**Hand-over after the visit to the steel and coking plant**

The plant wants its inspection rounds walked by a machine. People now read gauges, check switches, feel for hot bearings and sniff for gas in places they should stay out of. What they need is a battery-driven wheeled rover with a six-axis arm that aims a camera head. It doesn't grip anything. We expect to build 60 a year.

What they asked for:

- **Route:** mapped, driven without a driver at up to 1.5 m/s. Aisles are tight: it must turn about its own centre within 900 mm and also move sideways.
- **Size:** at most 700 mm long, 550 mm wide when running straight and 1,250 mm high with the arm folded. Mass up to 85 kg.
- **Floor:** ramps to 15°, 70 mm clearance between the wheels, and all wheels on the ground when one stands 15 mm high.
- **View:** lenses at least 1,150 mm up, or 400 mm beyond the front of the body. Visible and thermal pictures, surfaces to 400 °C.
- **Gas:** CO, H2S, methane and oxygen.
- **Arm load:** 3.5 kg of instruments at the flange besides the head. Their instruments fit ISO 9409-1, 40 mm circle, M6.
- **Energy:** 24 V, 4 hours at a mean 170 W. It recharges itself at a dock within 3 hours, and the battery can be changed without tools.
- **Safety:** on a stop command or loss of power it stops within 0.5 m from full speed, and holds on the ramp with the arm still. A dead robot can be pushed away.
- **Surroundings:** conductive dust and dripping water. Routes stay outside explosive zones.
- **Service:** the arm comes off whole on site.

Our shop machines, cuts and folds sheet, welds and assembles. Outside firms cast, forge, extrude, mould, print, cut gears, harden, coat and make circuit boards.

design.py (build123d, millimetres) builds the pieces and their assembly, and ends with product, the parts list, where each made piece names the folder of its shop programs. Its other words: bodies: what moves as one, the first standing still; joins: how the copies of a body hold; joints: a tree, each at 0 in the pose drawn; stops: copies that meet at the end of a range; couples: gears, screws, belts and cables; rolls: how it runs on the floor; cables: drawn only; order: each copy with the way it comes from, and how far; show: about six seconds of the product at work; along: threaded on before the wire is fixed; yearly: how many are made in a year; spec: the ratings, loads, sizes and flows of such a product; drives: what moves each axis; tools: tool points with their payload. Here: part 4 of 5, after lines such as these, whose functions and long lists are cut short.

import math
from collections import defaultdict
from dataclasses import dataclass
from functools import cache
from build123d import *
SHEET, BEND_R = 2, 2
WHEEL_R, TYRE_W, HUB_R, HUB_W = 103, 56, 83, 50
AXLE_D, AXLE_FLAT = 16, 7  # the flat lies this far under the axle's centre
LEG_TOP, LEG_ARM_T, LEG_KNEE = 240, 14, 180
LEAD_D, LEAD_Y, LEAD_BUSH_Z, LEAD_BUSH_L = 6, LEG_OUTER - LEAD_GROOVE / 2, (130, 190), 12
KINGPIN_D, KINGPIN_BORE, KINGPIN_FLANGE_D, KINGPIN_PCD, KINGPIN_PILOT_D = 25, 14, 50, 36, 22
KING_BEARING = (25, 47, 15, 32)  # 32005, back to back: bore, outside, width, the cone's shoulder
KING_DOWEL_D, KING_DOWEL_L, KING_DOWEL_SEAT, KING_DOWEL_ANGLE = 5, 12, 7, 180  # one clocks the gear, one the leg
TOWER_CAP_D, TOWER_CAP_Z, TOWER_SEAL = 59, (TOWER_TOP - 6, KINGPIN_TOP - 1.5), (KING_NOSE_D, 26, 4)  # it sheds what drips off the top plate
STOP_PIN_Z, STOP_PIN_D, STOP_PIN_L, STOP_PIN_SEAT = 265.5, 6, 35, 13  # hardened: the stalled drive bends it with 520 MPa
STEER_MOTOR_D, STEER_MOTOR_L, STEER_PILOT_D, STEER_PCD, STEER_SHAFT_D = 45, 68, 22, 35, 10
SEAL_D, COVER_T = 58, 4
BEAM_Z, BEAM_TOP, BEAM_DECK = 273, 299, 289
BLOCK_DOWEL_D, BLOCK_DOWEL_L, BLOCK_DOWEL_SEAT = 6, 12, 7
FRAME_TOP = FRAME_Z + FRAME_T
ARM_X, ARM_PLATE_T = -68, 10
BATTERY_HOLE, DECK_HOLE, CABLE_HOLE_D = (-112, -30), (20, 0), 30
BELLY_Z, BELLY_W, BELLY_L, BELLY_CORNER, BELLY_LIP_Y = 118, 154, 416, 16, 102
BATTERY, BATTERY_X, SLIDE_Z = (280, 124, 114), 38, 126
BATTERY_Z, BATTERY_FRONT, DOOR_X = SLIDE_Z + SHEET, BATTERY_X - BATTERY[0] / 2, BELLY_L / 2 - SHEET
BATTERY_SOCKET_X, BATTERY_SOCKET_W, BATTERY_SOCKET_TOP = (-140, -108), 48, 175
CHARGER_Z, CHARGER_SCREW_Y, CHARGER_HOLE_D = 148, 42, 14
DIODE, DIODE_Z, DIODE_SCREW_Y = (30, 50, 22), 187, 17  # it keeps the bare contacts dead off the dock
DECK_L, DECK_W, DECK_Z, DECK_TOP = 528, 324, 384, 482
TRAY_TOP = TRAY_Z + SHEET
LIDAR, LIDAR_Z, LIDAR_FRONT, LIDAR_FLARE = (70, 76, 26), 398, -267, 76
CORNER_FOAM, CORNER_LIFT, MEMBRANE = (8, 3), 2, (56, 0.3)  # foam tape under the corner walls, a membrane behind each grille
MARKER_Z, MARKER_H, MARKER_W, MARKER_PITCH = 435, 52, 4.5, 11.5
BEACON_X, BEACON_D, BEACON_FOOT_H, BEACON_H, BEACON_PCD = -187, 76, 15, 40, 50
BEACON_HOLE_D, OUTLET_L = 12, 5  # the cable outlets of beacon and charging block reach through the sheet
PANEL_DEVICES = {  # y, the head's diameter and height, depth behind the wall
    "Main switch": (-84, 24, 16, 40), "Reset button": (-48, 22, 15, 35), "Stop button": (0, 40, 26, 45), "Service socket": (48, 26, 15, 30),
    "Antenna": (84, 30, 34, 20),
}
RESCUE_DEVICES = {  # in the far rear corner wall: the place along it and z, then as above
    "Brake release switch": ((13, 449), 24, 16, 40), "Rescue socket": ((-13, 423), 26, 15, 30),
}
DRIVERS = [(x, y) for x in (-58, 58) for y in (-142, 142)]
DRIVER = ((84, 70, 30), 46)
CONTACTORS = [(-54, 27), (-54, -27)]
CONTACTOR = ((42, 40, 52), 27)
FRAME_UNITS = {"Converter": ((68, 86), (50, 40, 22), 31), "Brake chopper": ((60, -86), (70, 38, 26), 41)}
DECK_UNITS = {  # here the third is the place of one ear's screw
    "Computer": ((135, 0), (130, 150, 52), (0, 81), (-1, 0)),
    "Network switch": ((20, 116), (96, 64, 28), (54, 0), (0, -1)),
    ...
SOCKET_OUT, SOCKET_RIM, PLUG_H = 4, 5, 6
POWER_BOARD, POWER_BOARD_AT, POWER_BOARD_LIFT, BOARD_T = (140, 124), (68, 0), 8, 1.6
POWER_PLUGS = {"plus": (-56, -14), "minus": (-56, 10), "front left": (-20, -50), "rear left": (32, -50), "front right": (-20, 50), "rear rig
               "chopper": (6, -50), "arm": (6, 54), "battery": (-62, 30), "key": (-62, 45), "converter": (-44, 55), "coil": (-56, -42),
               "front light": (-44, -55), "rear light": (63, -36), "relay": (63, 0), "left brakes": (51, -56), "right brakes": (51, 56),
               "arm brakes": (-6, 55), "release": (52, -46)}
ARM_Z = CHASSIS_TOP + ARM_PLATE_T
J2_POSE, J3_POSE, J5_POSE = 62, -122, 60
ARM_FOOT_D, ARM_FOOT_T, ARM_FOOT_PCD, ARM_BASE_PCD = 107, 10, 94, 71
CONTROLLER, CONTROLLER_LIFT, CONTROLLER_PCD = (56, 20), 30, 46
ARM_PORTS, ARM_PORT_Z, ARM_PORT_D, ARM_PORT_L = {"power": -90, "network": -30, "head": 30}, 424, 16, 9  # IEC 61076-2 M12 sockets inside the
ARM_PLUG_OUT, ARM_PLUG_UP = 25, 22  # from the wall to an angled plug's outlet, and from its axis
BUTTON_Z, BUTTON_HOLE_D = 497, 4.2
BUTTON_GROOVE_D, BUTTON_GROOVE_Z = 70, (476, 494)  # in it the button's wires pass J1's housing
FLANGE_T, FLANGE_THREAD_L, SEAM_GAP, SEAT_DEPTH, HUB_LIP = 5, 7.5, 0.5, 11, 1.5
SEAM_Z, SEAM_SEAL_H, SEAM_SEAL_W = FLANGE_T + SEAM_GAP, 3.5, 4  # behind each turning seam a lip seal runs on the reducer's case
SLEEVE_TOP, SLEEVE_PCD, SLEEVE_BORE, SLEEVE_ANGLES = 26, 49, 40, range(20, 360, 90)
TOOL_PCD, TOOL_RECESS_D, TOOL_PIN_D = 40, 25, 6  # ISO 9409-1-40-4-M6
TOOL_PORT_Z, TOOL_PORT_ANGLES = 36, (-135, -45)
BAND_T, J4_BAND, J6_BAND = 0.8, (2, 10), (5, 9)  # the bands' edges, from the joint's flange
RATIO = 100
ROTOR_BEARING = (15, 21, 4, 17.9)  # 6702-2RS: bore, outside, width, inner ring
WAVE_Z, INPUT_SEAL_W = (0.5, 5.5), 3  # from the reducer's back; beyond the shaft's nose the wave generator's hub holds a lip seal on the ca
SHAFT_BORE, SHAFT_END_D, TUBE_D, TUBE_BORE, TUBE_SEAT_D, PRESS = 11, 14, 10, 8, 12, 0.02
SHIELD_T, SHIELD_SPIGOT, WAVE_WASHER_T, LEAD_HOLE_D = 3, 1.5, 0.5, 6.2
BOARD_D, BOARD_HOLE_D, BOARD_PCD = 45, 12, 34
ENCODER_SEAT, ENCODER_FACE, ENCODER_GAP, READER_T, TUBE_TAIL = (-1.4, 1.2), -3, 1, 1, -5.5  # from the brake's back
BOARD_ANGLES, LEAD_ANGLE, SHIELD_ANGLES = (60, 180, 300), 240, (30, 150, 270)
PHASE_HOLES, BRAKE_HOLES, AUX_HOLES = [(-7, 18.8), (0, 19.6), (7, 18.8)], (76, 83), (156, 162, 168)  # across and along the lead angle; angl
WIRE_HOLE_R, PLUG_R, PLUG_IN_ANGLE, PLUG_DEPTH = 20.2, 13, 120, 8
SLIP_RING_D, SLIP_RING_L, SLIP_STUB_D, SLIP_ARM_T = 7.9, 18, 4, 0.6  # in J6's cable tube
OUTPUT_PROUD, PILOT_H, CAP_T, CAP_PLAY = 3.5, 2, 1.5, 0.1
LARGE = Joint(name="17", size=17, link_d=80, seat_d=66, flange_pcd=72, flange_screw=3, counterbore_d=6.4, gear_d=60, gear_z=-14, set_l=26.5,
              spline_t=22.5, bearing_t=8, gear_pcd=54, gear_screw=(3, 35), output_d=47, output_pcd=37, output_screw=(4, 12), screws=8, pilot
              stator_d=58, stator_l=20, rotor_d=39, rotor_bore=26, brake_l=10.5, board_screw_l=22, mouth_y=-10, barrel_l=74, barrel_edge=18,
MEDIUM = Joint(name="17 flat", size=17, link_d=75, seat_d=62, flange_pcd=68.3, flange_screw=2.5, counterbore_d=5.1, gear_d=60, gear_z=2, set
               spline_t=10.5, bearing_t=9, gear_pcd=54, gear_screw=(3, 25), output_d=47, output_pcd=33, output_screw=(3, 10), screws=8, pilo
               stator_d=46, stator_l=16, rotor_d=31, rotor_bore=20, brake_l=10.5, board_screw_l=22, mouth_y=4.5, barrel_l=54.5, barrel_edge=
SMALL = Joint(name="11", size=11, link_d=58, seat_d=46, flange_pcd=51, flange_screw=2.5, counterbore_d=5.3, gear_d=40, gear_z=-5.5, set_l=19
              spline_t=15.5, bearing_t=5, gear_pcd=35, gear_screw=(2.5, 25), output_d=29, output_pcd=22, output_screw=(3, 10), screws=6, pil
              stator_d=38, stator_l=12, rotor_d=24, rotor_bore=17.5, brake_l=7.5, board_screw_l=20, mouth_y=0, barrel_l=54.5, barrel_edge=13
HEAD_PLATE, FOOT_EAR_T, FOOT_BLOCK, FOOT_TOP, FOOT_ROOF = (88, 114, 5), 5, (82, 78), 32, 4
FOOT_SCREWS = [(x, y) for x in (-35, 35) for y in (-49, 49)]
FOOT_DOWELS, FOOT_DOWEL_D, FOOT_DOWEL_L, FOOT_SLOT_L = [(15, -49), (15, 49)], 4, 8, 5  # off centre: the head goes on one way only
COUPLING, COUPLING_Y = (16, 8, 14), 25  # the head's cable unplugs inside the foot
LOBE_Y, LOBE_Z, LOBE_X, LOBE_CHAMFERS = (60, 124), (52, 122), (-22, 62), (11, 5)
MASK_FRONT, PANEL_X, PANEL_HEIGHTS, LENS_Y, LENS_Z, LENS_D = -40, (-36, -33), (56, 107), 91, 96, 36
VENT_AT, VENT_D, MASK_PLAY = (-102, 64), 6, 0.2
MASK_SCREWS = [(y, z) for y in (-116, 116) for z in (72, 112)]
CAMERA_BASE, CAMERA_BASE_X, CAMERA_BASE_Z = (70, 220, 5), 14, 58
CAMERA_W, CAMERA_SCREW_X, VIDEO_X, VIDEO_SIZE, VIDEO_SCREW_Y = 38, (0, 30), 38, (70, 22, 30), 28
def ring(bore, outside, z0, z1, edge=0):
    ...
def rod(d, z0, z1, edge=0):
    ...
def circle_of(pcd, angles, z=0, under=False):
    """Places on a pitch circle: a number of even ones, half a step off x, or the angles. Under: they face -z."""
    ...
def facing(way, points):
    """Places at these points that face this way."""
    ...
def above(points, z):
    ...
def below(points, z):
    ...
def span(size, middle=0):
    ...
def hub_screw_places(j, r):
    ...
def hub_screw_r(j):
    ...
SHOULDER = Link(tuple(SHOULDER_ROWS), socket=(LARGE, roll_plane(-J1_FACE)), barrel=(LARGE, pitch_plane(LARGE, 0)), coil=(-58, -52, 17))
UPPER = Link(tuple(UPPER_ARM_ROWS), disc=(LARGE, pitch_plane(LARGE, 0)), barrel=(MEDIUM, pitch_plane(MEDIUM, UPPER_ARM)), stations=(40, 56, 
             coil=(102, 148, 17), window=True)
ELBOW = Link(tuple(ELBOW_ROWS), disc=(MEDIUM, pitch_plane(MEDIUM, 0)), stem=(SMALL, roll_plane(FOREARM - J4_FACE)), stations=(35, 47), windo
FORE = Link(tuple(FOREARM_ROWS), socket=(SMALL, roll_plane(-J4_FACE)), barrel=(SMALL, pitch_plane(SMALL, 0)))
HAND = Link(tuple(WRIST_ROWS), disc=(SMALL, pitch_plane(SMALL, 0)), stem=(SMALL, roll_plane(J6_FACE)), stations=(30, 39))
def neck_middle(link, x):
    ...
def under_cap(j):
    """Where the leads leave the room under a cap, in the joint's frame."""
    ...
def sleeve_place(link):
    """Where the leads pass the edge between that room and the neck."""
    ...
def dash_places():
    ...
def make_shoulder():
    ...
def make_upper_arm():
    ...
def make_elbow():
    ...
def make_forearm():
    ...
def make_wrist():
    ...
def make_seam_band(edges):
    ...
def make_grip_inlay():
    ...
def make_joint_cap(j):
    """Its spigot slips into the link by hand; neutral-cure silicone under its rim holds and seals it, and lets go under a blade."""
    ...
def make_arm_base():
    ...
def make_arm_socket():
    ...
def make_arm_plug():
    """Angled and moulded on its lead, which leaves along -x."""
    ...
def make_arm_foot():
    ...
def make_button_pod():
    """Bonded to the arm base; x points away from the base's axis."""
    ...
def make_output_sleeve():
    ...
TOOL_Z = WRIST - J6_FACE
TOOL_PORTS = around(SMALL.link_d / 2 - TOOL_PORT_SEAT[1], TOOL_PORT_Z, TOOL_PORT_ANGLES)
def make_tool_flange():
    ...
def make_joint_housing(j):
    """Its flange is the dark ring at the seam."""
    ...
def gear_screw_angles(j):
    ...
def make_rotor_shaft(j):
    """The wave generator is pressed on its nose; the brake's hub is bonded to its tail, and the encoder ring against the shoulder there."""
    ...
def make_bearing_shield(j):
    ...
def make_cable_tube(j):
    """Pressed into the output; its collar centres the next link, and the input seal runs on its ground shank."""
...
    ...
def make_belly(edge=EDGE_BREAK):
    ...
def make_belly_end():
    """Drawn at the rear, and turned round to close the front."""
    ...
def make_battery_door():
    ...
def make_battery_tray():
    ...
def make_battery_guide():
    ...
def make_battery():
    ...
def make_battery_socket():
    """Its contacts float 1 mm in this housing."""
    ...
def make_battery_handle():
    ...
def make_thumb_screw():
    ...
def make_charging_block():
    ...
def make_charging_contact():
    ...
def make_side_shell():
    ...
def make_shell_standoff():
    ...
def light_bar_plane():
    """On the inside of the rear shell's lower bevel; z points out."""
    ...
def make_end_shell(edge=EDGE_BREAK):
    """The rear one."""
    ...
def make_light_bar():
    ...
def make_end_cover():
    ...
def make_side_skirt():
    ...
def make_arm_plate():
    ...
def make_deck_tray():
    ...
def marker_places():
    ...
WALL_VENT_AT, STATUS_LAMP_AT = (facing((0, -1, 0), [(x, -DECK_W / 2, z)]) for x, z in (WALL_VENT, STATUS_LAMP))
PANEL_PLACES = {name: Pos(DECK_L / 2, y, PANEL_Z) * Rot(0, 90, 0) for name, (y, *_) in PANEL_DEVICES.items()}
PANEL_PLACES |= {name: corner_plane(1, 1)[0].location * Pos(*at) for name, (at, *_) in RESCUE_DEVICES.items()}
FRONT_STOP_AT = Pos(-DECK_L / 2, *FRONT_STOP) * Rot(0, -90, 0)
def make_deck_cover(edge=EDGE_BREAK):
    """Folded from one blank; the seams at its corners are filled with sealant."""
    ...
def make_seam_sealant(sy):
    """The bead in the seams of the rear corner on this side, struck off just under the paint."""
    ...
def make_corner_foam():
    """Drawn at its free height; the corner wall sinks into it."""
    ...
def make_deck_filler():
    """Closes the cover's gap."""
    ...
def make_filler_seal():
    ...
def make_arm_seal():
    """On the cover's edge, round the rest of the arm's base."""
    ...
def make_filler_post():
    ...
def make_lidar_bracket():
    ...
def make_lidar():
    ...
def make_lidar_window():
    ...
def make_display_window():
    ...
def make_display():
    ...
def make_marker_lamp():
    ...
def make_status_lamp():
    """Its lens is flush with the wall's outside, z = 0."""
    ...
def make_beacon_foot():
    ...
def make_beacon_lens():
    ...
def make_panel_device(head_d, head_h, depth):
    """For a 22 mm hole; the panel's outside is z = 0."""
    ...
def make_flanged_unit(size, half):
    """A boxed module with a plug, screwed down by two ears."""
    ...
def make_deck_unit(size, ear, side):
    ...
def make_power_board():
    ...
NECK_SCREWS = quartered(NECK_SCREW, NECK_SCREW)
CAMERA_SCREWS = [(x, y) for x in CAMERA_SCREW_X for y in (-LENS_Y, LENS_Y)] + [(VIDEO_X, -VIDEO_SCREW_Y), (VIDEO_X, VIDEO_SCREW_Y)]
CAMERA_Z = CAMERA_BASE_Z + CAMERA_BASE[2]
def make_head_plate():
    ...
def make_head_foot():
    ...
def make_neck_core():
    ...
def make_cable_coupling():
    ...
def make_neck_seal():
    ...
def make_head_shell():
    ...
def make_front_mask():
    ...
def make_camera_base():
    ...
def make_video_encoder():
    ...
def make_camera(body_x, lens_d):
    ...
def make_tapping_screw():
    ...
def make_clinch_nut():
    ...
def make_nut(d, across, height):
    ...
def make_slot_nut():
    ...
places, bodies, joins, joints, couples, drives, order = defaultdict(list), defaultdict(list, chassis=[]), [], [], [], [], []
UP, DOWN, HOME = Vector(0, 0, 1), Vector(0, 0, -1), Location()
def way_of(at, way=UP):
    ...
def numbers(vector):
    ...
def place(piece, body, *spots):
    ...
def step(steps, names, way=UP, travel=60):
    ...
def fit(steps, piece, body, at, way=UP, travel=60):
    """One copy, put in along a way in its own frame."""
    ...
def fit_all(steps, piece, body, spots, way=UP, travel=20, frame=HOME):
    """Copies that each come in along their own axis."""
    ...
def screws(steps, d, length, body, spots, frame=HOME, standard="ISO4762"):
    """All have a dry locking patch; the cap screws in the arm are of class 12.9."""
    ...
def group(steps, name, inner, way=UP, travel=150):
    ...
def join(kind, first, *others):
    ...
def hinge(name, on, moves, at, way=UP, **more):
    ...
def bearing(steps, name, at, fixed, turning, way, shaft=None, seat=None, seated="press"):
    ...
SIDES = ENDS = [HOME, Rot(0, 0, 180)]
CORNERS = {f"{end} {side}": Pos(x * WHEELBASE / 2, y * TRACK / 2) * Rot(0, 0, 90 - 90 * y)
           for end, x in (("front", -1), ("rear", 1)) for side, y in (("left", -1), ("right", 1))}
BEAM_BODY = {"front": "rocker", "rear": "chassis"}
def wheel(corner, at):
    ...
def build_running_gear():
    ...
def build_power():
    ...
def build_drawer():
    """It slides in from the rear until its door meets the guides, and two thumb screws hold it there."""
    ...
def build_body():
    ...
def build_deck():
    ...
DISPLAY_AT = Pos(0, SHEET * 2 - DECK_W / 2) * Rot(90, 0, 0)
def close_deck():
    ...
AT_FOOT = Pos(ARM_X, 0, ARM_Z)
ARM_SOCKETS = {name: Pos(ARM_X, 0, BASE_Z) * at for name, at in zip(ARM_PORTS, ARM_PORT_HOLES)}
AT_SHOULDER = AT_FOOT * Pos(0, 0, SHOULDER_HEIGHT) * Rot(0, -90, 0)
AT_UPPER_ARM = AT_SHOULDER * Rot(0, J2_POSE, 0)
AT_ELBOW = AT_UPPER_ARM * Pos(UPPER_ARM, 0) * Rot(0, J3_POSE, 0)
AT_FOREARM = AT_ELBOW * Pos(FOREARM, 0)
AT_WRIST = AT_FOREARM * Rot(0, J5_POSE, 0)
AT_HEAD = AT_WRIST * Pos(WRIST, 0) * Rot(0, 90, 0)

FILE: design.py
# The ranges are the arm's own; within them the controller keeps it off the deck, the beacon and itself
AXES = {  # size, place, the body before it, the body after it, range from upright, pose
    "J1": (LARGE, AT_SHOULDER * SHOULDER.socket[1].location, "chassis", "shoulder", 178, 0),
    "J2": (LARGE, AT_SHOULDER * SHOULDER.barrel[1].location, "shoulder", "upper arm", 130, J2_POSE),
    "J3": (MEDIUM, AT_UPPER_ARM * UPPER.barrel[1].location, "upper arm", "elbow", 135, J3_POSE),
    "J4": (SMALL, AT_ELBOW * ELBOW.stem[1].location, "elbow", "forearm", 178, 0),
    "J5": (SMALL, AT_FOREARM * FORE.barrel[1].location, "forearm", "wrist", 128, J5_POSE),
    "J6": (SMALL, AT_WRIST * HAND.stem[1].location, "wrist", "head", 360, 0),
}
LINK_WAYS = {"J1": (SHOULDER, AT_SHOULDER), "J2": (UPPER, AT_UPPER_ARM), "J3": (ELBOW, AT_ELBOW), "J4": (FORE, AT_FOREARM), "J5": (HAND, AT_WRIST)}
RATINGS = {LARGE: (51, 70, 180), MEDIUM: (27, 37, 225), SMALL: (8.9, 11, 225)}  # N m rated and peak, degrees a second


def build_joint(axis):
    """Builds the cartridge of one axis aside, and screws it into its link."""
    j, at, fixed, moving, limit, pose = AXES[axis]
    steps, rotor, n, out = [], f"{axis} rotor", f" {j.name}", at * Rot(0, 0, -pose)
    housing = fit(steps, "Joint housing" + n, fixed, at)
    front = bearing(steps, "Rotor bearing", at * Pos(0, 0, j.stator_z), fixed, rotor, DOWN, seat=housing, seated="glue")  # retaining compound, cured warm
    stator, shaft = fit(steps, "Stator" + n, fixed, at, DOWN), fit(steps, "Rotor shaft" + n, rotor, at, DOWN)
    magnets = fit(steps, "Rotor" + n, rotor, at, DOWN)
    join("glue", stator, housing)
    join("glue", magnets, shaft)
    bearing(steps, "Rotor bearing", at * Pos(0, 0, j.rear_bearing_z), fixed, rotor, DOWN, shaft=shaft)
    fit(steps, "Wave washer", fixed, at * Pos(0, 0, j.rear_bearing_z - WAVE_WASHER_T), DOWN)
    shield = fit(steps, "Bearing shield" + n, fixed, at, DOWN)
    screws(steps, 2, 8, fixed, circle_of(j.shield_pcd, SHIELD_ANGLES, j.brake_z, under=True), at)
    join("press", shield, fit(steps, "Motor lead bush", fixed, at * circle_of(j.stator_d - 1, [LEAD_ANGLE], j.brake_z)[0], DOWN))
    brake = step(steps, place("Brake" + n, fixed, at) + place("Brake disc" + n, rotor, at * Pos(0, 0, j.brake_z)), way_of(at, DOWN))
    wave = fit(steps, "Wave generator" + n, rotor, at)  # pressed home on the bearing's inner ring, with the shaft's tail on the anvil
    join("press", wave, fit(steps, "Input seal", rotor, at * Pos(0, 0, j.gear_z + WAVE_Z[1]), travel=10))
    encoder = fit(steps, "Motor encoder ring", rotor, at * Pos(0, 0, j.encoder_z), DOWN)
    fit(steps, f"Reducer O-ring {j.size}", fixed, at * Pos(0, 0, 3.5))
    gearing, case = [], place("Circular spline" + n, fixed, at) + place("Crossed roller outer ring" + n, fixed, at)
    output, flexspline, *_ = step(gearing, place("Crossed roller inner ring" + n, moving, out) + place("Flexspline" + n, moving, at) + case)
    tube = fit(gearing, "Cable tube" + n, moving, at, travel=90)
    join("press", tube, output)  # the output stands on a hollow anvil, by the flexspline's solid boss, and the case hangs free: no roller is loaded
    group(steps, f"{axis} reducer", gearing, way_of(at), 90)
    join("press", shaft, front, wave)
    join("glue", shaft, brake[1], encoder)
    screws(steps, *j.gear_screw, fixed, circle_of(j.gear_pcd, gear_screw_angles(j), j.output_z - OUTPUT_PROUD), at)
    join("glue", tube, fit(steps, "Output encoder ring", moving, at * Pos(0, 0, j.encoder_z), DOWN))
    fit(steps, "Encoder reader", fixed, at * Pos(0, 0, j.encoder_z), DOWN)
    fit(steps, "Joint driver board", fixed, at * Pos(0, 0, j.board_z) * Rot(180, 0, 0))
    heads = circle_of(BOARD_PCD, BOARD_ANGLES, j.board_z - BOARD_T, under=True)
    if axis == "J6":
        seat = at * Pos(0, 0, j.encoder_z + TUBE_TAIL)
        case, _ = step(steps, place("Slip ring case", moving, seat) + place("Slip ring rotor", fixed, seat), way_of(at, DOWN), 30)
        join("glue", case, tube)
        heads[1] *= Pos(0, 0, SLIP_ARM_T)
    screws(steps, 2, j.board_screw_l, fixed, heads, at)
    group(order, f"{axis} cartridge", steps, way_of(at), 80)
    screws(order, j.flange_screw, 8, fixed, circle_of(j.flange_pcd, j.screws, FLANGE_T - j.flange_screw - 0.1), at)
    way = DOWN if pose else UP
    hinge(axis, fixed, moving, at * Pos(0, 0, j.output_z - OUTPUT_PROUD - 1.5), way, range=[-limit - pose, limit - pose])
    hinge(rotor, fixed, rotor, at, way)
    couples.append({"follows": rotor, "drive": axis, "ratio": -RATIO, "between": [wave, flexspline], "unit": True})
    drives.append({"joint": axis, "by": [stator, magnets], "brake": True, **dict(zip(("rated", "peak", "speed"), RATINGS[j]))})


def screw_to_output(axis, piece, place_of_piece=None):
    j, at, _, moving, _, pose = AXES[axis]
    steps = []
    name = fit(steps, piece, moving, place_of_piece or at)
    join("press", name, fit(steps, f"Seam seal {j.size}", moving, at * Pos(0, 0, SEAM_Z), DOWN, 10))
    group(order, f"{axis} output", steps, way_of(at), 90)
    screws(order, *j.output_screw, moving, circle_of(j.output_pcd, j.screws, j.web_z), at * Rot(0, 0, -pose))
    if j is SMALL and not pose:
        join("press", name, fit(order, "Hub cable bush", moving, at, travel=15))
    return name


def hang_link(axis, piece, place_of_link):
    """A pitch joint's link is screwed on under its cap; a roll joint's sits on a hub."""
    j, at, _, moving, _, pose = AXES[axis]
    if pose:
        name = screw_to_output(axis, piece, place_of_link)
        order.append({"put": place("Cable sleeve", moving, place_of_link * sleeve_place(LINK_WAYS[axis][0])), "in_place": "threaded"})
        return name
    screw_to_output(axis, f"Output hub {j.name}")
    name = step(order, place(piece, moving, place_of_link), way_of(at))[0]
    screws(order, *j.hub_screw, moving, hub_screw_places(j, hub_screw_r(j)), at, "ISO10642")
    return name


def seam_band(piece, body, at):
    order.append({"put": place(piece, body, at), "in_place": "opened"})  # a closed ring, stretched over the link's end


def build_arm():
    # Housing flanges, hubs and the tool flange are bedded in a film of non-setting sealant that isn't drawn
    steps = []
    fit(steps, "Arm foot", "chassis", AT_FOOT)
    fit_all(steps, "Controller spacer", "chassis", circle_of(CONTROLLER_PCD, BOARD_ANGLES, ARM_FOOT_T + 2), frame=AT_FOOT)
    fit(steps, "Arm controller", "chassis", AT_FOOT * Pos(0, 0, ARM_FOOT_T + 2 + CONTROLLER_LIFT))
    screws(steps, 3, 40, "chassis", circle_of(CONTROLLER_PCD, BOARD_ANGLES, ARM_FOOT_T + 5 + CONTROLLER_LIFT), AT_FOOT)
    base = fit(steps, "Arm base", "chassis", AT_FOOT * Pos(0, 0, ARM_FOOT_T))
    screws(steps, 4, 12, "chassis", circle_of(ARM_BASE_PCD, 6, 4.5, under=True), AT_FOOT)
    for name, at in ARM_SOCKETS.items():
        fit(steps, f"Arm {name} socket", "chassis", at, travel=15)
    group(order, "arm base", steps)
    screws(order, 6, 20, "chassis", above(ARM_BOLTS, ARM_FOOT_T), AT_FOOT)
    for name, at in ARM_SOCKETS.items():
        fit(order, f"Arm {name} plug", "chassis", at, travel=12)
    build_joint("J1")
    pod = fit(order, "Button pod", "chassis", Pos(ARM_X, 0, BUTTON_Z), Vector(1, 0, 0), 20)
    join("glue", pod, base, fit(order, "Power button", "chassis", Pos(ARM_X + LARGE.link_d / 2 + 12, 0, BUTTON_Z) * Rot(0, 90, 0), travel=20))
    hang_link("J1", "Shoulder", AT_SHOULDER)
    build_joint("J2")
    upper_arm = hang_link("J2", "Upper arm", AT_UPPER_ARM)
    join("glue", upper_arm, *fit_all(order, "Grip inlay", "upper arm", dash_places(), travel=8, frame=AT_UPPER_ARM))
    build_joint("J3")
    elbow = hang_link("J3", "Elbow", AT_ELBOW)
    build_joint("J4")
    hang_link("J4", "Forearm", AT_FOREARM)
    seam_band("Forearm seam band", "forearm", AXES["J4"][1] * Pos(0, 0, FLANGE_T + J4_BAND[0]))
    build_joint("J5")
    wrist = hang_link("J5", "Wrist", AT_WRIST)
    at = AXES["J6"][1]
    seam_band("Wrist seam band", "wrist", at * Pos(0, 0, -J6_BAND[1]))
    build_joint("J6")
    screw_to_output("J6", "Output sleeve")
    steps = []
    join("press", fit(steps, "Tool flange", "head", at), fit(steps, "Flange dowel", "head", at * Pos(TOOL_PCD / 2, 0, TOOL_Z - 8)))
    group(order, "tool flange", steps, way_of(at), 60)
    screws(order, 3, 25, "head", circle_of(SLEEVE_PCD, SLEEVE_ANGLES, SLEEVE_TOP + 19), at)
    for piece, port in zip(("Tool socket", "Teach button"), TOOL_PORTS):
        fit(order, piece, "head", at * port, travel=15)
    for axis, link in (("J2", upper_arm), ("J3", elbow), ("J5", wrist)):  # last: the leads are threaded and laid through these openings
        j, at, _, moving, *_ = AXES[axis]
        join("glue", link, fit(order, f"Joint cap {j.name}", moving, at))


def bushed(steps, piece, mouth, way=UP, bush="Head cable bush"):
    """A plate of the head, with a bush where the twisting cable passes it."""
    plate = fit(steps, piece, "head", AT_HEAD, way)
    join("press", plate, fit(steps, bush, "head", AT_HEAD * mouth, travel=10))
    return plate


def build_head():
    ahead, cameras, mask, adapter, steps = Vector(-1, 0, 0), [], [], [], []
    bushed(cameras, "Camera base", Pos(0, 0, CAMERA_Z))
    fit(cameras, "Zoom camera", "head", AT_HEAD * Pos(0, LENS_Y))
    fit(cameras, "Thermal camera", "head", AT_HEAD * Pos(0, -LENS_Y))
    fit(cameras, "Video encoder", "head", AT_HEAD * Pos(VIDEO_X, 0, CAMERA_Z) * Rot(0, 0, 90))
    screws(cameras, 3, 10, "head", below(CAMERA_SCREWS, CAMERA_BASE_Z + 0.1), AT_HEAD, "ISO10642")
    frame = fit(mask, "Front mask", "head", AT_HEAD)
    for piece, y in (("Camera window", LENS_Y), ("Thermal window", -LENS_Y)):
        join("glue", frame, fit(mask, piece, "head", AT_HEAD * Pos(MASK_FRONT + 2, y, LENS_Z) * Rot(0, 90, 0), travel=25))
    join("glue", frame, *fit_all(mask, "Breather vent", "head", facing(ahead, [(MASK_FRONT, *VENT_AT)]), frame=AT_HEAD))
    join("glue", fit(steps, "Head shell", "head", AT_HEAD), fit(steps, "Neck core", "head", AT_HEAD, DOWN, 40))
    group(steps, "cameras", cameras, ahead, 100)
    join("glue", fit(steps, "Neck seal", "head", AT_HEAD * Pos(0, 0, FOOT_TOP), DOWN), bushed(steps, "Head foot", *below([(0, 0)], FOOT_TOP - FOOT_ROOF), DOWN))
    screws(steps, 4, 35, "head", below(NECK_SCREWS, FOOT_TOP - FOOT_ROOF), AT_HEAD)
    group(steps, "mask", mask, ahead, 40)  # bedded in a film of non-setting sealant that isn't drawn
    fit_all(steps, "Mask screw", "head", facing(ahead, [(LOBE_X[0] - 3, y, z) for y, z in MASK_SCREWS]), travel=28, frame=AT_HEAD)
    plate = bushed(adapter, "Head plate", Pos(0, 0, HEAD_PLATE[2]), bush="Flange cable bush")
    join("press", plate, *fit_all(adapter, "Head dowel", "head", above(FOOT_DOWELS, HEAD_PLATE[2] - FOOT_DOWEL_L / 2), frame=AT_HEAD))
    group(order, "head plate", adapter, travel=60)
    screws(order, 6, 12, "head", circle_of(TOOL_PCD, 4, HEAD_PLATE[2]), AT_HEAD)
    join("glue", plate, fit(order, "Head cable coupling", "head", AT_HEAD * Pos(0, COUPLING_Y, HEAD_PLATE[2])))
    group(order, "camera head", steps, travel=40)
    screws(order, 5, 10, "head", below(FOOT_SCREWS, 0), AT_HEAD)


build_running_gear()
build_power()
wheels = [wheel(corner, at) for corner, at in CORNERS.items()]
build_body()
build_drawer()
build_deck()
build_arm()
build_head()
close_deck()


# Wiring
# Rails
#   BATTERY  24 V from the pack (100 A protection board, 80 A fuse; charged at 15 A through docking contacts and diode), by its socket and
#            2 x 16 mm2: plus through two contactors in series, minus straight, each to an M5 terminal of the power board
#   DRIVES   24 V, 64 A at nameplate power, 92 A for seconds: 25 A fuse, XT60 and 2 x 4 mm2 to each corner driver (which draws 20 A at most)
#            and to the brake chopper, which holds the rail under 30 V when the pack takes no charge
#   ON       24 V, 8 A, 10 A fuse, from the pack's auxiliary pole behind the key switch: converter, safety relay, light bars
#   SAFE     24 V, 2.1 A, from ON through the safety relay: the four wheel brakes, the drivers' torque-off inputs and the arm's two relays
#   12 V     10 A from the converter to the computer, which feeds the switch (and through it the lidar) and its own devices
#   ARM      24 V from DRIVES through a 15 A fuse and the first relay, limited to 12 A by the arm controller: two 0.5 mm2 wires a pole and a CAN
#            pair from board to board, J1 to J6; J6's board feeds the tool socket through a 1.1 A resettable fuse. A diode across the relay
#            leads what the arm feeds back to the chopper
#   BRAKES   24 V, 1.5 A, through the second relay and a 3 A fuse, on a 0.25 mm2 wire of its own from board to board. It is the only supply of the
#            six joint brakes and enables the gate drivers, and ARM cannot feed it: without it they are shut and off, whatever the firmware does
#   RESCUE   24 V, 2.1 A, through a 3 A fuse and a diode each from the auxiliary pole ahead of the key switch and from the rescue socket, for any
#            24 V battery. The release switch turns it to the wheel brakes, or by the second relay's back contact to BRAKES
#   HEAD     24 V, 1 A from the switch's powered port, in the head cable with single-pair Ethernet; 3.3 V is made on each joint board,
#            from ARM or BRAKES
# Loads
#   hub motor (30 A peak in its phases) with Halls and encoder: channel 1 of its corner driver, by the lead through kingpin and leg
#   wheel brake (0.5 A): that driver's brake output, in the same lead; SAFE and the release line reach the rear drivers, and the front ones
#                with the CAN lead
#   steering gearmotor (8 A peak) with encoder: channel 2; the drivers hang on the computer's two CAN lines, left and right
#   battery: its board hangs on the end of the left CAN line, and tells the computer charge, current in and out, and temperature
#   joint motor (58 mm: 10 A rated, 12 A peak; the others less): its board's bridge, 3 x 0.75 mm2
#   joint brake: from BRAKES to that board's low-side switch; both encoder rings: the reader, which plugs into that board
#   stop buttons: in series on two channels of the safety relay, which drops SAFE and both contactors, as does any loss of power: all ten brakes close.
#   release switch: off its middle it opens the stop circuit too, so that no motor has power. Held at "wheels", it lets the robot be pushed; at "arm"
#                the joint boards wake, and ease their brakes in short pulses while the hand that bears the arm holds the teach button
#   reset button: safety relay. If both mirror contacts report open, it charges DRIVES through 4.7 ohms for 0.5 s, then closes the contactors
#   power button: arm controller; teach button: J6's board; cameras: video encoder; beacon with marker lamps, display with status lamp, speaker,
#                gas cells: computer
#   all that is on the deck's cover: by two plugs on the cover socket, which a hand reaches once the filler is off
#   the arm: by three keyed plugs on its base, under the cover; with these and six screws it comes off whole
# The computer allows 1.5 m/s with the arm as drawn or closer in, and 0.3 m/s with it reaching out, too slow for the brakes to tip the robot.
# Down every ramp on its map it allows 0.3 m/s too, as the brakes would need 1.2 m there from full speed.
# Tool socket, teach button and head cable cross J6 on the slip ring. The arm's leads are threaded with their contacts crimped on, which then
# click into their plugs; each is 60 mm longer than its way, so that a cartridge is plugged before it slides in. That slack is drawn in shoulder
# and upper arm; in the other links it lies under the cap or behind the board
cables = []
BEND = 3.3  # radius over diameter


def on(body, at, *points):
    return [(body, (at * Pos(*p)).position) for p in points]


def cable(d, colour, corners):
    """Straight runs from corner to corner, each a body and a point, joined by bends."""
    ways = [(b - a).normalized() for (_, a), (_, b) in zip(corners, corners[1:])]
    through = [(*corners[0], ways[0])]
    for (body, p), u, v in zip(corners[1:], ways, ways[1:]):
        reach = BEND * d * math.tan(math.radians(u.get_angle(v)) / 2)
        through += [(body, p - u * reach, u), (body, p + v * reach, v)] if reach > 0.3 else [(body, p, (u + v).normalized())]
    through.append((*corners[-1], ways[-1]))
    cables.append({"d": d, "finish": f"{colour} rubber", "through": [[body, numbers(p), numbers(way)] for body, p, way in through]})


def wire(d, *points, colour="black"):
    cable(d, colour, on("chassis", HOME, *points))


def rise(point, z):
    return [point, (*point[:2], z)]


def plug(name, aside=0):
    x, y = POWER_PLUGS[name]
    return POWER_BOARD_AT[0] + x, POWER_BOARD_AT[1] + y + aside, FRAME_TOP + POWER_BOARD_LIFT + BOARD_T


def terminal(centre, size, along):
    return centre[0] + along, centre[1], FRAME_TOP + size[2] + PLUG_H


def socket(name, along, z, lead):
    """A point on a deck unit's sockets, and one in front of it."""
    centre, size, _, side = DECK_UNITS[name]
    return [(*(c + (s * (w / 2 + SOCKET_OUT + out) if s else along) for c, w, s in zip(centre, size, side)), z) for out in (0, lead)]


def riser(angle, low, high, r=9):
    """Up through the hole between chassis and deck."""
    x, y, _ = circle_of(2 * r, [angle])[0].position
    return [(DECK_HOLE[0] + x, DECK_HOLE[1] + y, z) for z in (low, high)]


def panel_terminal(name, z):
    depth = (PANEL_DEVICES | RESCUE_DEVICES)[name][3]
    return rise(tuple((PANEL_PLACES[name] * Pos(0, 0, 8 - depth)).position + UP * 10), z)[::-1]


def arm_plug(name, z, aside=0):
    """From this height down into the outlet of one of the arm's plugs."""
    return rise(tuple((ARM_SOCKETS[name] * Pos(-ARM_PLUG_UP, aside, ARM_PLUG_OUT)).position), z)[::-1]


def cover_socket(along, lane, z=421):
    """From this far off the cover socket, into its side."""
    port, front = socket("Cover socket", along, z, lane)
    return [front, port]


def cover_plug(x, y, z):
    """From the top of the cover socket up under the roof."""
    (u, v), size, *_ = DECK_UNITS["Cover socket"]
    return rise((u + x, v + y, TRAY_TOP + size[2]), z)


def wire_power():
    x, y = BATTERY_HOLE
    first, second = (lambda along, z, at=at: rise(terminal(at, CONTACTOR[0], along), z) for at in CONTACTORS)
    wire(8, *rise((x - 1, y + 5, BATTERY_SOCKET_TOP), 345), *first(-10, 345)[::-1], colour="red")
    wire(8, *first(10, 345), *second(-10, 345)[::-1], colour="red")
    wire(8, *second(10, 345), *rise(plug("plus"), 345)[::-1], colour="red")
    wire(8, *rise((x - 1, y - 5, BATTERY_SOCKET_TOP), 326), *rise(plug("minus"), 326)[::-1])
    wire(4, *rise((x - 8.5, y, BATTERY_SOCKET_TOP), 358), *rise(plug("battery"), 358)[::-1])
    wire(3, *rise((x + 7, y, BATTERY_SOCKET_TOP), 306), *rise(terminal(DRIVERS[0], DRIVER[0], 14), 306)[::-1], colour="yellow")
    (u, v), (length, width, _) = CONTACTORS[1], CONTACTOR[0]
    wire(4, *rise(plug("coil"), 290), (u + length / 2, plug("coil")[1], 290))
    wire(4, (u, v + width / 2, 290), (u, -v - width / 2, 290))
    for name, unit, d, along in (("converter", "Converter", 5, 12), ("chopper", "Brake chopper", 6, -20)):
        wire(d, *rise(plug(name), 312), *rise(terminal(*FRAME_UNITS[unit][:2], along), 312)[::-1])
    wire(5, *rise(terminal(*FRAME_UNITS["Converter"][:2], -12), 345), *riser(150, 345, 446), socket("Computer", 0, 446, 0)[0])
    wire(5, *rise(plug("key"), 300), *riser(30, 350, 421), (28, 50, 421), *cover_socket(12, 44))
    wire(4, *rise(plug("release"), 362), *riser(0, 362, 430, 2), (16, 46, 430), *cover_socket(16, 48, 416))
    wire(6, *rise(plug("relay"), 352), *riser(330, 352, 425, 8.5), socket("Safety relay", 10, 425, 0)[0])
    low, high = span(DIODE[0], DIODE_Z)
    wire(5, (BELLY_L / 2 - OUTLET_L, 0, CHARGER_Z), *rise((DOOR_X - 20, 0, CHARGER_Z), low))
    wire(5, *rise((DOOR_X - 9, 0, high), 222), (BATTERY_X + BATTERY[0] / 2, 0, 222))

def wire_chassis():
    for name, end in zip(("rear light", "front light"), ENDS):
        bar = end * light_bar_plane().location
        cable(3, "black", on("chassis", HOME, *rise(plug(name), 332), (math.copysign(235, bar.position.X), -20, 332)) + on("chassis", bar, (0, 0, -30), (0, 0, -6)))
    for (corner, at), centre in zip(CORNERS.items(), DRIVERS):
        (end, side), sx, sy = corner.split(), *(math.copysign(1, c) for c in centre)
        beam, port = BEAM_BODY[end], lambda along, z: rise(terminal(centre, DRIVER[0], sx * along), z)
        wire(8, *rise(plug(corner), 324), *port(-2, 324)[::-1])
        motor = (at * Pos(*PINION_AT, BEAM_TOP + 46)).position - Vector(sx * (STEER_MOTOR_D / 2 - 1), 0)
        cable(5, "black", on("chassis", HOME, *port(26, motor.Z)) + [(beam, motor)])
        y, z = LEAD_Y, LEG_TOP - LEG_ARM_T - 3.5
        cable(LEAD_D, "black", on(f"{corner} leg", at, (0, y, WHEEL_R + AXLE_D / 2), (0, y, z), (0, 0, z)) + on(beam, at, (0, 0, 364)) + on("chassis", HOME, *port(12, 364)[::-1]))
        if sx > 0:
            wire(5, *port(-26, 312), *rise(terminal((-centre[0], centre[1]), DRIVER[0], 26), 312)[::-1])
            wire(4, *port(-16, 344), *riser(90 * sy, 344, 438), socket("Computer", 14 * sy, 438, 0)[0])
            wire(3.5, *rise(plug(f"{side} brakes"), 308), *port(19, 308)[::-1])


def wire_deck():
    wire(5, *socket("Safety relay", -16, 421, 153), *cover_socket(6, 38))
    wire(3, *socket("Safety relay", 30, 412, 55), socket("Computer", -42, 412, 0)[0])
    wire(4, *socket("Network switch", -10, 421, 16), *cover_socket(0, 30))
    wire(3, *socket("Network switch", -22, 421, 11), *cover_socket(-6, 24))
    wire(4, *socket("Computer", 54, 421, 30), *cover_socket(-12, 34))
    for k, (name, d) in enumerate(zip(PANEL_DEVICES, (5, 3, 4, 4, 3))):
        wire(d, *cover_plug(12, 6 * k - 12, 470), (0, 100, 470), *panel_terminal(name, 470))
    for k, name in enumerate(RESCUE_DEVICES):
        wire(3.5, *cover_plug(4, 6 - 12 * k, 475), *panel_terminal(name, 475))
    front_stop = (FRONT_STOP_AT * Pos(0, 0, 8 - PANEL_DEVICES["Stop button"][3])).position + UP * 10
    wire(4, *cover_plug(-4, 0, 468), *rise(tuple(front_stop), 468)[::-1])
    wire(5, *socket("Computer", 40, 420, 42), socket("Network switch", 4, 420, 0)[0])
    for name, s in (("Gas sensor module", 1), ("Speaker", -1)):
        start = socket("Computer", 62 * s, 440, 14)
        end = socket(name, -10 * s, 440, 0)[0]
        wire(3.5, *start, (start[1][0], *end[1:]), end)
    z = LIDAR_Z + 14
    wire(4.5, *socket("Network switch", -40, z, 18), (-150, 62, z), (-150, 0, z), (LIDAR_FRONT + LIDAR[0], 0, z))
    wire(3, *cover_plug(-12, 4, 455), *rise((BEACON_X + 2, 0, 455), DECK_TOP - OUTLET_L))
    cable(3, "black", on("chassis", HOME, *cover_plug(-12, -4, 459), (-146, 50, 459)) + on("chassis", DISPLAY_AT, (-146, 459, -9)))
    cable(2, "black", on("chassis", DISPLAY_AT, (-106, 459, -9), (-106, 459, -24)) + on("chassis", STATUS_LAMP_AT[0], (0, 0, -28), (0, 0, -SHEET - 6)))
    for y, lamp in zip((-2, 2), marker_places()):
        cable(3, "black", on("chassis", HOME, *rise((BEACON_X - 2, y, DECK_TOP - OUTLET_L), MARKER_Z)) + on("chassis", lamp, (0, 0, -30), (0, 0, -5)))


def sector(angle, across, along, z):
    """A point across and along a radius."""
    return tuple((Rot(0, 0, angle) * Pos(along, across, z)).position)


def through_joint(axis, aside, in_tube):
    """From the board's outgoing plug, or from over its hole, up the cable tube."""
    j, at, fixed, moving, _, pose = AXES[axis]
    back, (x, y) = j.board_z - BOARD_T, in_tube
    start = [(PLUG_R - PLUG_DEPTH / 2, aside, back - 1.2), (x, y, back - 1.2)] if aside else []
    corners = on(fixed, at, *start, (x, y, j.encoder_z), sector(-pose / 2, y, x, j.shield_z / 2))
    return corners + on(moving, at * Rot(0, 0, -pose), (x, y, j.output_z - 6))


def through_link(link, frame, body, aside, in_tube):
    """From the output of one joint, along the neck, to behind the board of the next."""
    j, at = link.disc or link.socket
    x, _, z = under_cap(j)
    start = [(*in_tube, z), (x, aside, z)] if link.disc else [(*in_tube, j.output_z + 4)]
    way = [(x, 0, 0) for x in link.stations]
    if link.coil:
        x0, x1, r = link.coil
        way = sorted(way + [(x0 + (x1 - x0) * k / 8, *sector(45 * k + 270, 0, r * min(1, 1.2 - 0.1 * abs(k - 4)), 0)[:2]) for k in range(9)])
    corners = on(body, frame * at.location, *start) + on(body, frame, *((x, neck_middle(link, x).Y + y, z - aside) for x, y, z in way))
    j, at = link.barrel or link.stem
    back = j.board_z - BOARD_T
    end = [(j.link_d / 2 + 3, aside, back + 18), (BOARD_D / 2 + 1.5, aside, back - 3.3)] if link.barrel else []
    return corners + on(body, frame * at.location, *end, *into_board(j, aside, 3.4 if link.barrel else 8))


def into_board(j, aside, height):
    """To the board's incoming plug; the head cable goes on into the tube."""
    back = j.board_z - BOARD_T
    if not aside:
        return [(0, 0, back - height)]
    return [(0.6 * aside, aside, back - 3.4), sector(PLUG_IN_ANGLE, -aside, PLUG_R - PLUG_DEPTH / 2, back - 1.2)]


HEAD_LEAD_D = 2.5
ARM_LEADS = [  # diameter, colour, place in the row, place in a cable tube: two wires a pole, the CAN pair, the brake line, the head cable
    *((1.3, colour, y, (0, y)) for colour, y in (("red", 3.25), ("red", 1.95), ("black", -1.95), ("black", -3.25))),
    (1.6, "yellow", -4.75, (-2.2, -1.9)), (1.1, "orange", -6.1, (2.2, -1.9)), (HEAD_LEAD_D, "blue", 0, (0, 0)),
]


def wire_slip_ring():
    """Its fixed side is soldered to J6's board; its turning side goes on to the tool flange and, with a loop to unplug it, to the head."""
    j, at, fixed, *_ = AXES["J6"]
    back, nose = j.board_z - BOARD_T, j.encoder_z + TUBE_TAIL + SLIP_RING_L
    for hole, start, colour in zip(AUX_HOLES, (80, 140, 200), ("red", "white", "black")):
        cable(0.8, colour, on(fixed, at, *rise(sector(start, 0, 1.6, back - SLIP_ARM_T), back - 4.5), *rise(sector(hole, 0, WIRE_HOLE_R, back), back - 4.5)[::-1]))
    for d, colour, angle, port in zip((2, 1.6), ("red", "white"), TOOL_PORT_ANGLES, TOOL_PORTS):
        cable(d, colour, on("head", at, *rise(sector(angle, 0, 2.5, nose), TOOL_PORT_Z)) + on("head", at * port, (0, 0, -9)))
    video = lambda y, z, lead: (VIDEO_X - VIDEO_SIZE[1] / 2 - SOCKET_OUT - lead, y, CAMERA_Z + z)
    loop = lambda s, z: [(0, 0, z), (27 * s, 0, z), (27 * s, COUPLING_Y, 15), (COUPLING[0] / 2 * s, COUPLING_Y, 15)]
    cable(HEAD_LEAD_D, "blue", on("head", at, (0, 0, nose)) + on("head", AT_HEAD, *loop(1, 15)))
    cable(HEAD_LEAD_D, "blue", on("head", AT_HEAD, *loop(-1, 18)[::-1], (0, 0, CAMERA_Z + 15), video(0, 15, 0)))
    for s in (-1, 1):
        cable(3, "black", on("head", AT_HEAD, video(22 * s, 20, 0), video(22 * s, 20, 14), video((LENS_Y - CAMERA_W / 2) * s, 20, 14)))


def wire_arm():
    low = ARM_Z + ARM_FOOT_T + 2 + CONTROLLER_LIFT
    top, (j, at, *_) = low + CONTROLLER[1], AXES["J1"]
    wire(6, *rise(plug("arm"), 355), *riser(210, 355, 468, 8.5), *arm_plug("power", 468, -2))
    wire(2, *rise(plug("arm brakes"), 349), *riser(180, 349, 462, 2.5), *arm_plug("power", 462, 3), colour="orange")
    for name, d, along, z, lead in (("network", 4.5, 20, 462, 18), ("head", 4, 32, 460, 16)):
        port, front = socket("Network switch", along, 420, lead)
        wire(d, port, *rise(front, z), *arm_plug(name, z))
    for name, d, y, colour in (("power", 2.6, -2.8, "red"), ("power", 2.6, 0, "black"), ("power", 1.1, 2.2, "orange"), ("network", 2.6, 0, "green")):
        cable(d, colour, on("chassis", ARM_SOCKETS[name], (0, y, -ARM_PORT_L), (0, y, -26), (ARM_PORT_Z - low, y, -26)))
    x, (z, _), hole = ARM_X + (j.seat_d + BUTTON_GROOVE_D) / 4, BUTTON_GROOVE_Z, BUTTON_Z - 5
    for y, colour in ((-0.7, "black"), (0.7, "white")):
        wire(1.2, *rise((ARM_X + 26, y, top), z - 4), (x, y, z + 5), (x, y, hole), (ARM_X + j.link_d / 2 + 6, y, hole), colour=colour)
    head = on("chassis", ARM_SOCKETS["head"], (0, 0, -ARM_PORT_L), (0, 0, -j.link_d / 2))
    for d, colour, aside, in_tube in ARM_LEADS:
        z = top - at.position.Z
        if aside:
            cable(d, colour, on("chassis", at, *rise((14, aside, z), z + 8), *into_board(j, aside, 0)))
        for axis, (link, frame) in LINK_WAYS.items():
            corners = through_joint(axis, aside, in_tube) + through_link(link, frame, AXES[axis][3], aside, in_tube)
            if aside:
                cable(d, colour, corners)
            else:
                head += corners
    j, at, fixed, *_ = AXES["J6"]
    cable(HEAD_LEAD_D, "blue", head + on(fixed, at, (0, 0, j.board_z - BOARD_T - SLIP_ARM_T)))
    for j, at, fixed, *_ in AXES.values():
        r = j.stator_d / 2 - 1
        for k, ((across, along), colour) in enumerate(zip(PHASE_HOLES, ("blue", "green", "yellow")), -1):
            path = [(1.7 * k, r, j.stator_z - j.stator_l), (1.7 * k, r, j.shield_z), (1.7 * k, r + 0.5, j.brake_z), (0.8 * across, j.brake_d / 2 + 1.3, j.encoder_z),
                    (across, along, j.board_z)]
            cable(1.6, colour, on(fixed, at, *(sector(LEAD_ANGLE, *p) for p in path)))
        for hole in BRAKE_HOLES:
            cable(1.2, "white", on(fixed, at, sector(hole, 0, 16.4, j.encoder_z), sector(hole, 0, WIRE_HOLE_R, j.board_z)))


wire_power()
wire_chassis()
wire_deck()
wire_arm()
wire_slip_ring()


def copies(piece, shape):
    return [at * shape for at in places[piece]]


if __name__ == "__main__":
    assembly = Compound(children=[
        *copies("Frame plate", make_frame_plate()),  # Frame plate
        *copies("Pivot block", make_pivot_block()),  # Pivot block
        *copies("Axle beam", make_axle_beam()),  # Axle beam
        *copies("Bearing tower", make_bearing_tower()),  # Bearing tower
        *copies("Tower cap", make_tower_cap()),  # Tower cap
        *copies("Gear cover", make_gear_cover()),  # Gear cover
        *copies("Post", make_post()),  # Post
        *copies("Arm plate", make_arm_plate()),  # Arm plate
        *copies("Camera base", make_camera_base()),  # Camera base
        *copies("Arm foot", make_arm_foot()),  # Arm foot
        *copies("Top plate", make_top_plate()),  # Top plate
        *copies("Leg", make_leg()),  # Leg
        *copies("Axle clamp", make_axle_clamp()),  # Axle clamp
        *copies("Kingpin", make_kingpin()),  # Kingpin
        *copies("Steering gear", make_steering_gear()),  # Steering gear
        *copies("Steering pinion", make_steering_pinion()),  # Steering pinion
        *copies("Beam spacer", make_beam_spacer()),  # Beam spacer
        *copies("Deck rail", make_deck_rail()),  # Deck rail
        *copies("Belly", make_belly()),  # Belly
        *copies("Belly end", make_belly_end()),  # Belly end
        *copies("Battery door", make_battery_door()),  # Battery door
        *copies("Battery tray", make_battery_tray()),  # Battery tray
        *copies("Battery guide", make_battery_guide()),  # Battery guide
        *copies("Splash guard", make_splash_guard()),  # Splash guard
        *copies("Side channel", make_side_channel()),  # Side channel
        *copies("Skirt bracket", make_skirt_bracket()),  # Skirt bracket
        *copies("End shell", make_end_shell()),  # End shell
        *copies("Side shell", make_side_shell()),  # Side shell
        *copies("End cover", make_end_cover()),  # End cover
        *copies("Side skirt", make_side_skirt()),  # Side skirt
        *copies("Deck tray", make_deck_tray()),  # Deck tray
        *copies("Deck cover", make_deck_cover()),  # Deck cover
        *copies("Deck filler", make_deck_filler()),  # Deck filler
        *copies("Filler post", make_filler_post()),  # Filler post
        *copies("Lidar bracket", make_lidar_bracket()),  # Lidar bracket
        *copies("Display window", make_display_window()),  # Display window
        *copies("Power board", make_power_board()),  # Power board
        *copies("Joint driver board", make_joint_driver_board()),  # Joint driver board
        *copies("Arm base", make_arm_base()),  # Arm base
        *copies("Button pod", make_button_pod()),  # Button pod
        *copies("Shoulder", make_shoulder()),  # Shoulder
        *copies("Upper arm", make_upper_arm()),  # Upper arm
        *copies("Elbow", make_elbow()),  # Elbow
        *copies("Forearm", make_forearm()),  # Forearm
        *copies("Wrist", make_wrist()),  # Wrist
        *copies("Grip inlay", make_grip_inlay()),  # Grip inlay
        *copies("Forearm seam band", make_seam_band(J4_BAND)),  # Forearm seam band
        *copies("Wrist seam band", make_seam_band(J6_BAND)),  # Wrist seam band
        *copies("Output sleeve", make_output_sleeve()),  # Output sleeve
        *copies("Tool flange", make_tool_flange()),  # Tool flange
        *copies("Head plate", make_head_plate()),  # Head plate
        *copies("Head foot", make_head_foot()),  # Head foot
        *copies("Neck seal", make_neck_seal()),  # Neck seal
        *copies("Neck core", make_neck_core()),  # Neck core
        *copies("Head shell", make_head_shell()),  # Head shell
        *copies("Front mask", make_front_mask()),  # Front mask
        *copies("Joint housing 17", make_joint_housing(LARGE)),  # Joint housing 17
        *copies("Rotor shaft 17", make_rotor_shaft(LARGE)),  # Rotor shaft 17
        *copies("Bearing shield 17", make_bearing_shield(LARGE)),  # Bearing shield 17
        *copies("Cable tube 17", make_cable_tube(LARGE)),  # Cable tube 17
        *copies("Output hub 17", make_output_hub(LARGE)),  # Output hub 17
        *copies("Joint cap 17", make_joint_cap(LARGE)),  # Joint cap 17
        *copies("Joint housing 17 flat", make_joint_housing(MEDIUM)),  # Joint housing 17 flat
        *copies("Rotor shaft 17 flat", make_rotor_shaft(MEDIUM)),  # Rotor shaft 17 flat
        *copies("Bearing shield 17 flat", make_bearing_shield(MEDIUM)),  # Bearing shield 17 flat
        *copies("Cable tube 17 flat", make_cable_tube(MEDIUM)),  # Cable tube 17 flat
        *copies("Joint cap 17 flat", make_joint_cap(MEDIUM)),  # Joint cap 17 flat
        *copies("Joint housing 11", make_joint_housing(SMALL)),  # Joint housing 11
        *copies("Rotor shaft 11", make_rotor_shaft(SMALL)),  # Rotor shaft 11
        *copies("Bearing shield 11", make_bearing_shield(SMALL)),  # Bearing shield 11
        *copies("Cable tube 11", make_cable_tube(SMALL)),  # Cable tube 11
        *copies("Output hub 11", make_output_hub(SMALL)),  # Output hub 11
        *copies("Joint cap 11", make_joint_cap(SMALL)),  # Joint cap 11
        *copies("Circular spline 17", make_circular_spline(LARGE)),  # Circular spline 17
        *copies("Flexspline 17", make_flexspline(LARGE)),  # Flexspline 17
        *copies("Wave generator 17", make_wave_generator(LARGE)),  # Wave generator 17
        *copies("Crossed roller outer ring 17", make_output_bearing_outer(LARGE)),  # Crossed roller outer ring 17
        *copies("Crossed roller inner ring 17", make_output_bearing_inner(LARGE)),  # Crossed roller inner ring 17
        *copies("Stator 17", make_stator(LARGE)),  # Stator 17
        *copies("Rotor 17", make_rotor(LARGE)),  # Rotor 17
        *copies("Brake 17", make_brake_body(LARGE)),  # Brake 17
        *copies("Brake disc 17", make_brake_disc()),  # Brake disc 17
        *copies("Reducer O-ring 17", make_o_ring(LARGE.gear_d)),  # Reducer O-ring 17
        *copies("Circular spline 17 flat", make_circular_spline(MEDIUM)),  # Circular spline 17 flat
        *copies("Flexspline 17 flat", make_flexspline(MEDIUM)),  # Flexspline 17 flat
        *copies("Wave generator 17 flat", make_wave_generator(MEDIUM)),  # Wave generator 17 flat
        *copies("Crossed roller outer ring 17 flat", make_output_bearing_outer(MEDIUM)),  # Crossed roller outer ring 17 flat
        *copies("Crossed roller inner ring 17 flat", make_output_bearing_inner(MEDIUM)),  # Crossed roller inner ring 17 flat
        *copies("Stator 17 flat", make_stator(MEDIUM)),  # Stator 17 flat
        *copies("Rotor 17 flat", make_rotor(MEDIUM)),  # Rotor 17 flat
        *copies("Brake 17 flat", make_brake_body(MEDIUM)),  # Brake 17 flat
        *copies("Brake disc 17 flat", make_brake_disc()),  # Brake disc 17 flat
        *copies("Circular spline 11", make_circular_spline(SMALL)),  # Circular spline 11
        *copies("Flexspline 11", make_flexspline(SMALL)),  # Flexspline 11
        *copies("Wave generator 11", make_wave_generator(SMALL)),  # Wave generator 11
        *copies("Crossed roller outer ring 11", make_output_bearing_outer(SMALL)),  # Crossed roller outer ring 11
        *copies("Crossed roller inner ring 11", make_output_bearing_inner(SMALL)),  # Crossed roller inner ring 11
        *copies("Stator 11", make_stator(SMALL)),  # Stator 11
        *copies("Rotor 11", make_rotor(SMALL)),  # Rotor 11
        *copies("Brake 11", make_brake_body(SMALL)),  # Brake 11
        *copies("Brake disc 11", make_brake_disc()),  # Brake disc 11
        *copies("Reducer O-ring 11", make_o_ring(SMALL.gear_d)),  # Reducer O-ring 11
        *copies("Seam seal 17", make_lip_seal(LARGE.gear_d, LARGE.seal_d, SEAM_SEAL_W)),  # Seam seal 17
        *copies("Seam seal 11", make_lip_seal(SMALL.gear_d, SMALL.seal_d, SEAM_SEAL_W)),  # Seam seal 11
        *copies("Input seal", make_lip_seal(TUBE_D, SHAFT_END_D, INPUT_SEAL_W)),  # Input seal
        *copies("Rotor bearing outer ring", make_bearing_ring(ROTOR_BEARING, True)),  # Rotor bearing outer ring
        *copies("Rotor bearing inner ring", make_bearing_ring(ROTOR_BEARING, False)),  # Rotor bearing inner ring
        *copies("Wave washer", revolved(ring(18.2, 20.8, 0, WAVE_WASHER_T))),  # Wave washer
        *copies("Motor encoder ring", make_motor_encoder_ring()),  # Motor encoder ring
        *copies("Output encoder ring", make_output_encoder_ring()),  # Output encoder ring
        *copies("Motor lead bush", revolved(ring(5.4, LEAD_HOLE_D + 0.1, 0, SHIELD_T))),  # Motor lead bush
        *copies("Encoder reader", make_encoder_reader()),  # Encoder reader
        *copies("Slip ring case", make_slip_ring_case()),  # Slip ring case
        *copies("Slip ring rotor", make_slip_ring_rotor()),  # Slip ring rotor
        *copies("Controller spacer", revolved(ring(3.2, 6, 0, CONTROLLER_LIFT))),  # Controller spacer
        *copies("Power board spacer", revolved(ring(3.2, 6, 0, POWER_BOARD_LIFT))),  # Power board spacer
        *copies("Arm controller", make_arm_controller()),  # Arm controller
        *copies("Arm power socket", make_arm_socket()),  # Arm power socket
        *copies("Arm network socket", make_arm_socket()),  # Arm network socket
        *copies("Arm head socket", make_arm_socket()),  # Arm head socket
        *copies("Arm power plug", make_arm_plug()),  # Arm power plug
        *copies("Arm network plug", make_arm_plug()),  # Arm network plug
        *copies("Arm head plug", make_arm_plug()),  # Arm head plug
        *copies("Power button", revolved([(0, -6), (8, -6), (8, 0), (10, 0), (10, 4, 1), (0, 4)])),  # Power button
        *copies("Tool socket", revolved([(0, -9), (4, -9), (4, 0), (6, 0), (6, 14, -1), (0, 14)])),  # Tool socket
        *copies("Teach button", revolved([(0, -9), (4, -9), (4, 0), (5.5, 0), (5.5, 1.5, -0.5), (0, 1.5)])),  # Teach button
        *copies("Flange dowel", revolved(rod(TOOL_PIN_D, 0, 12, 0.5))),  # Flange dowel
        *copies("Head dowel", revolved(rod(FOOT_DOWEL_D, 0, FOOT_DOWEL_L, 0.4))),  # Head dowel
        *copies("Head cable coupling", make_cable_coupling()),  # Head cable coupling
        *copies("Zoom camera", make_camera((-18, 48), 32)),  # Zoom camera
        *copies("Thermal camera", make_camera((-10, 38), 30)),  # Thermal camera
        *copies("Video encoder", make_video_encoder()),  # Video encoder
        *copies("Camera window", revolved(rod(LENS_D + 6, 0, 3, 0.2))),  # Camera window
        *copies("Thermal window", revolved(rod(LENS_D + 6, 0, 3, 0.2))),  # Thermal window
        *copies("Breather vent", revolved([(0, -6), (VENT_D / 2 - 0.1, -6, -0.5), (VENT_D / 2 - 0.1, 0), (4, 0), (4, 1, 0.6), (0, 1)])),  # Breather vent
        *copies("Mask screw", make_tapping_screw()),  # Mask screw
        *copies("Hub motor stator", make_hub_motor_stator()),  # Hub motor stator
        *copies("Hub motor rotor", make_hub_motor_rotor()),  # Hub motor rotor
        *copies("Tyre", make_tyre()),  # Tyre
        *copies("Hub brake", make_hub_brake()),  # Hub brake
        *copies("Hub brake disc", make_hub_brake_disc()),  # Hub brake disc
        *copies("Steering gearmotor", make_steering_motor()),  # Steering gearmotor
        *copies("Steering gearmotor shaft", make_steering_motor_shaft()),  # Steering gearmotor shaft
        *copies("Pinion clip", make_e_clip()),  # Pinion clip
        *copies("Kingpin bearing outer ring", make_bearing_ring(KING_BEARING, True)),  # Kingpin bearing outer ring
        *copies("Kingpin bearing inner ring", make_bearing_ring(KING_BEARING, False)),  # Kingpin bearing inner ring
        *copies("Kingpin locknut", make_locknut()),  # Kingpin locknut
        *copies("Kingpin lip seal", make_lip_seal(KINGPIN_FLANGE_D, SEAL_D, COVER_T)),  # Kingpin lip seal
        *copies("Tower cap seal", make_lip_seal(*TOWER_SEAL)),  # Tower cap seal
        *copies("Steering stop pin", revolved(rod(STOP_PIN_D, 0, STOP_PIN_L, 0.5))),  # Steering stop pin
        *copies("Kingpin dowel", revolved(rod(KING_DOWEL_D, 0, KING_DOWEL_L, 0.5))),  # Kingpin dowel
        *copies("Pivot block dowel", revolved(rod(BLOCK_DOWEL_D, 0, BLOCK_DOWEL_L, 0.5))),  # Pivot block dowel
        *copies("Pivot bush", make_pivot_bush()),  # Pivot bush
        *copies("Pivot bolt", make_pivot_bolt()),  # Pivot bolt
        *copies("Pivot washer", revolved(ring(10.5, 20, 0, 2))),  # Pivot washer
        *copies("Pivot nut", make_nut(10, 16, 11.4)),  # Pivot nut
        *copies("Rocker buffer", make_rocker_buffer()),  # Rocker buffer
        *copies("Clinch nut M4", make_clinch_nut()),  # Clinch nut M4
        *copies("Shell standoff", make_shell_standoff()),  # Shell standoff
        *copies("Slot nut", make_slot_nut()),  # Slot nut
        *copies("Battery", make_battery()),  # Battery
        *copies("Battery socket", make_battery_socket()),  # Battery socket
        *copies("Battery handle", make_battery_handle()),  # Battery handle
        *copies("Thumb screw", make_thumb_screw()),  # Thumb screw
        *copies("Charging block", make_charging_block()),  # Charging block
        *copies("Charging contact", make_charging_contact()),  # Charging contact
        *copies("Corner motor driver", make_flanged_unit(*DRIVER)),  # Corner motor driver
        *copies("Contactor", make_flanged_unit(*CONTACTOR)),  # Contactor
        *copies("Brake chopper", make_flanged_unit(*FRAME_UNITS["Brake chopper"][1:])),  # Brake chopper
        *copies("Converter", make_flanged_unit(*FRAME_UNITS["Converter"][1:])),  # Converter
        *copies("Computer", make_deck_unit(*DECK_UNITS["Computer"][1:])),  # Computer
        *copies("Network switch", make_deck_unit(*DECK_UNITS["Network switch"][1:])),  # Network switch
        *copies("Safety relay", make_deck_unit(*DECK_UNITS["Safety relay"][1:])),  # Safety relay
        *copies("Gas sensor module", make_deck_unit(*DECK_UNITS["Gas sensor module"][1:])),  # Gas sensor module
        *copies("Speaker", make_deck_unit(*DECK_UNITS["Speaker"][1:])),  # Speaker
        *copies("Cover socket", make_deck_unit(*DECK_UNITS["Cover socket"][1:])),  # Cover socket
        *copies("Seam sealant left", make_seam_sealant(-1)),  # Seam sealant left
        *copies("Seam sealant right", make_seam_sealant(1)),  # Seam sealant right
        *copies("Corner foam", make_corner_foam()),  # Corner foam
        *copies("Filler seal", make_filler_seal()),  # Filler seal
        *copies("Arm seal", make_arm_seal()),  # Arm seal
        *copies("Grille membrane", revolved(rod(MEMBRANE[0], 0, MEMBRANE[1]))),  # Grille membrane
        *copies("Lidar", make_lidar()),  # Lidar
        *copies("Lidar window", make_lidar_window()),  # Lidar window
        *copies("Beacon foot", make_beacon_foot()),  # Beacon foot
        *copies("Beacon lens", make_beacon_lens()),  # Beacon lens
        *copies("Display", make_display()),  # Display
        *copies("Marker lamp", make_marker_lamp()),  # Marker lamp
        *copies("Status lamp", make_status_lamp()),  # Status lamp
        *copies("Light bar", make_light_bar()),  # Light bar
        *copies("Stop button", make_panel_device(*PANEL_DEVICES["Stop button"][1:])),  # Stop button
        *copies("Reset button", make_panel_device(*PANEL_DEVICES["Reset button"][1:])),  # Reset button
        *copies("Main switch", make_panel_device(*PANEL_DEVICES["Main switch"][1:])),  # Main switch
        *copies("Service socket", make_panel_device(*PANEL_DEVICES["Service socket"][1:])),  # Service socket
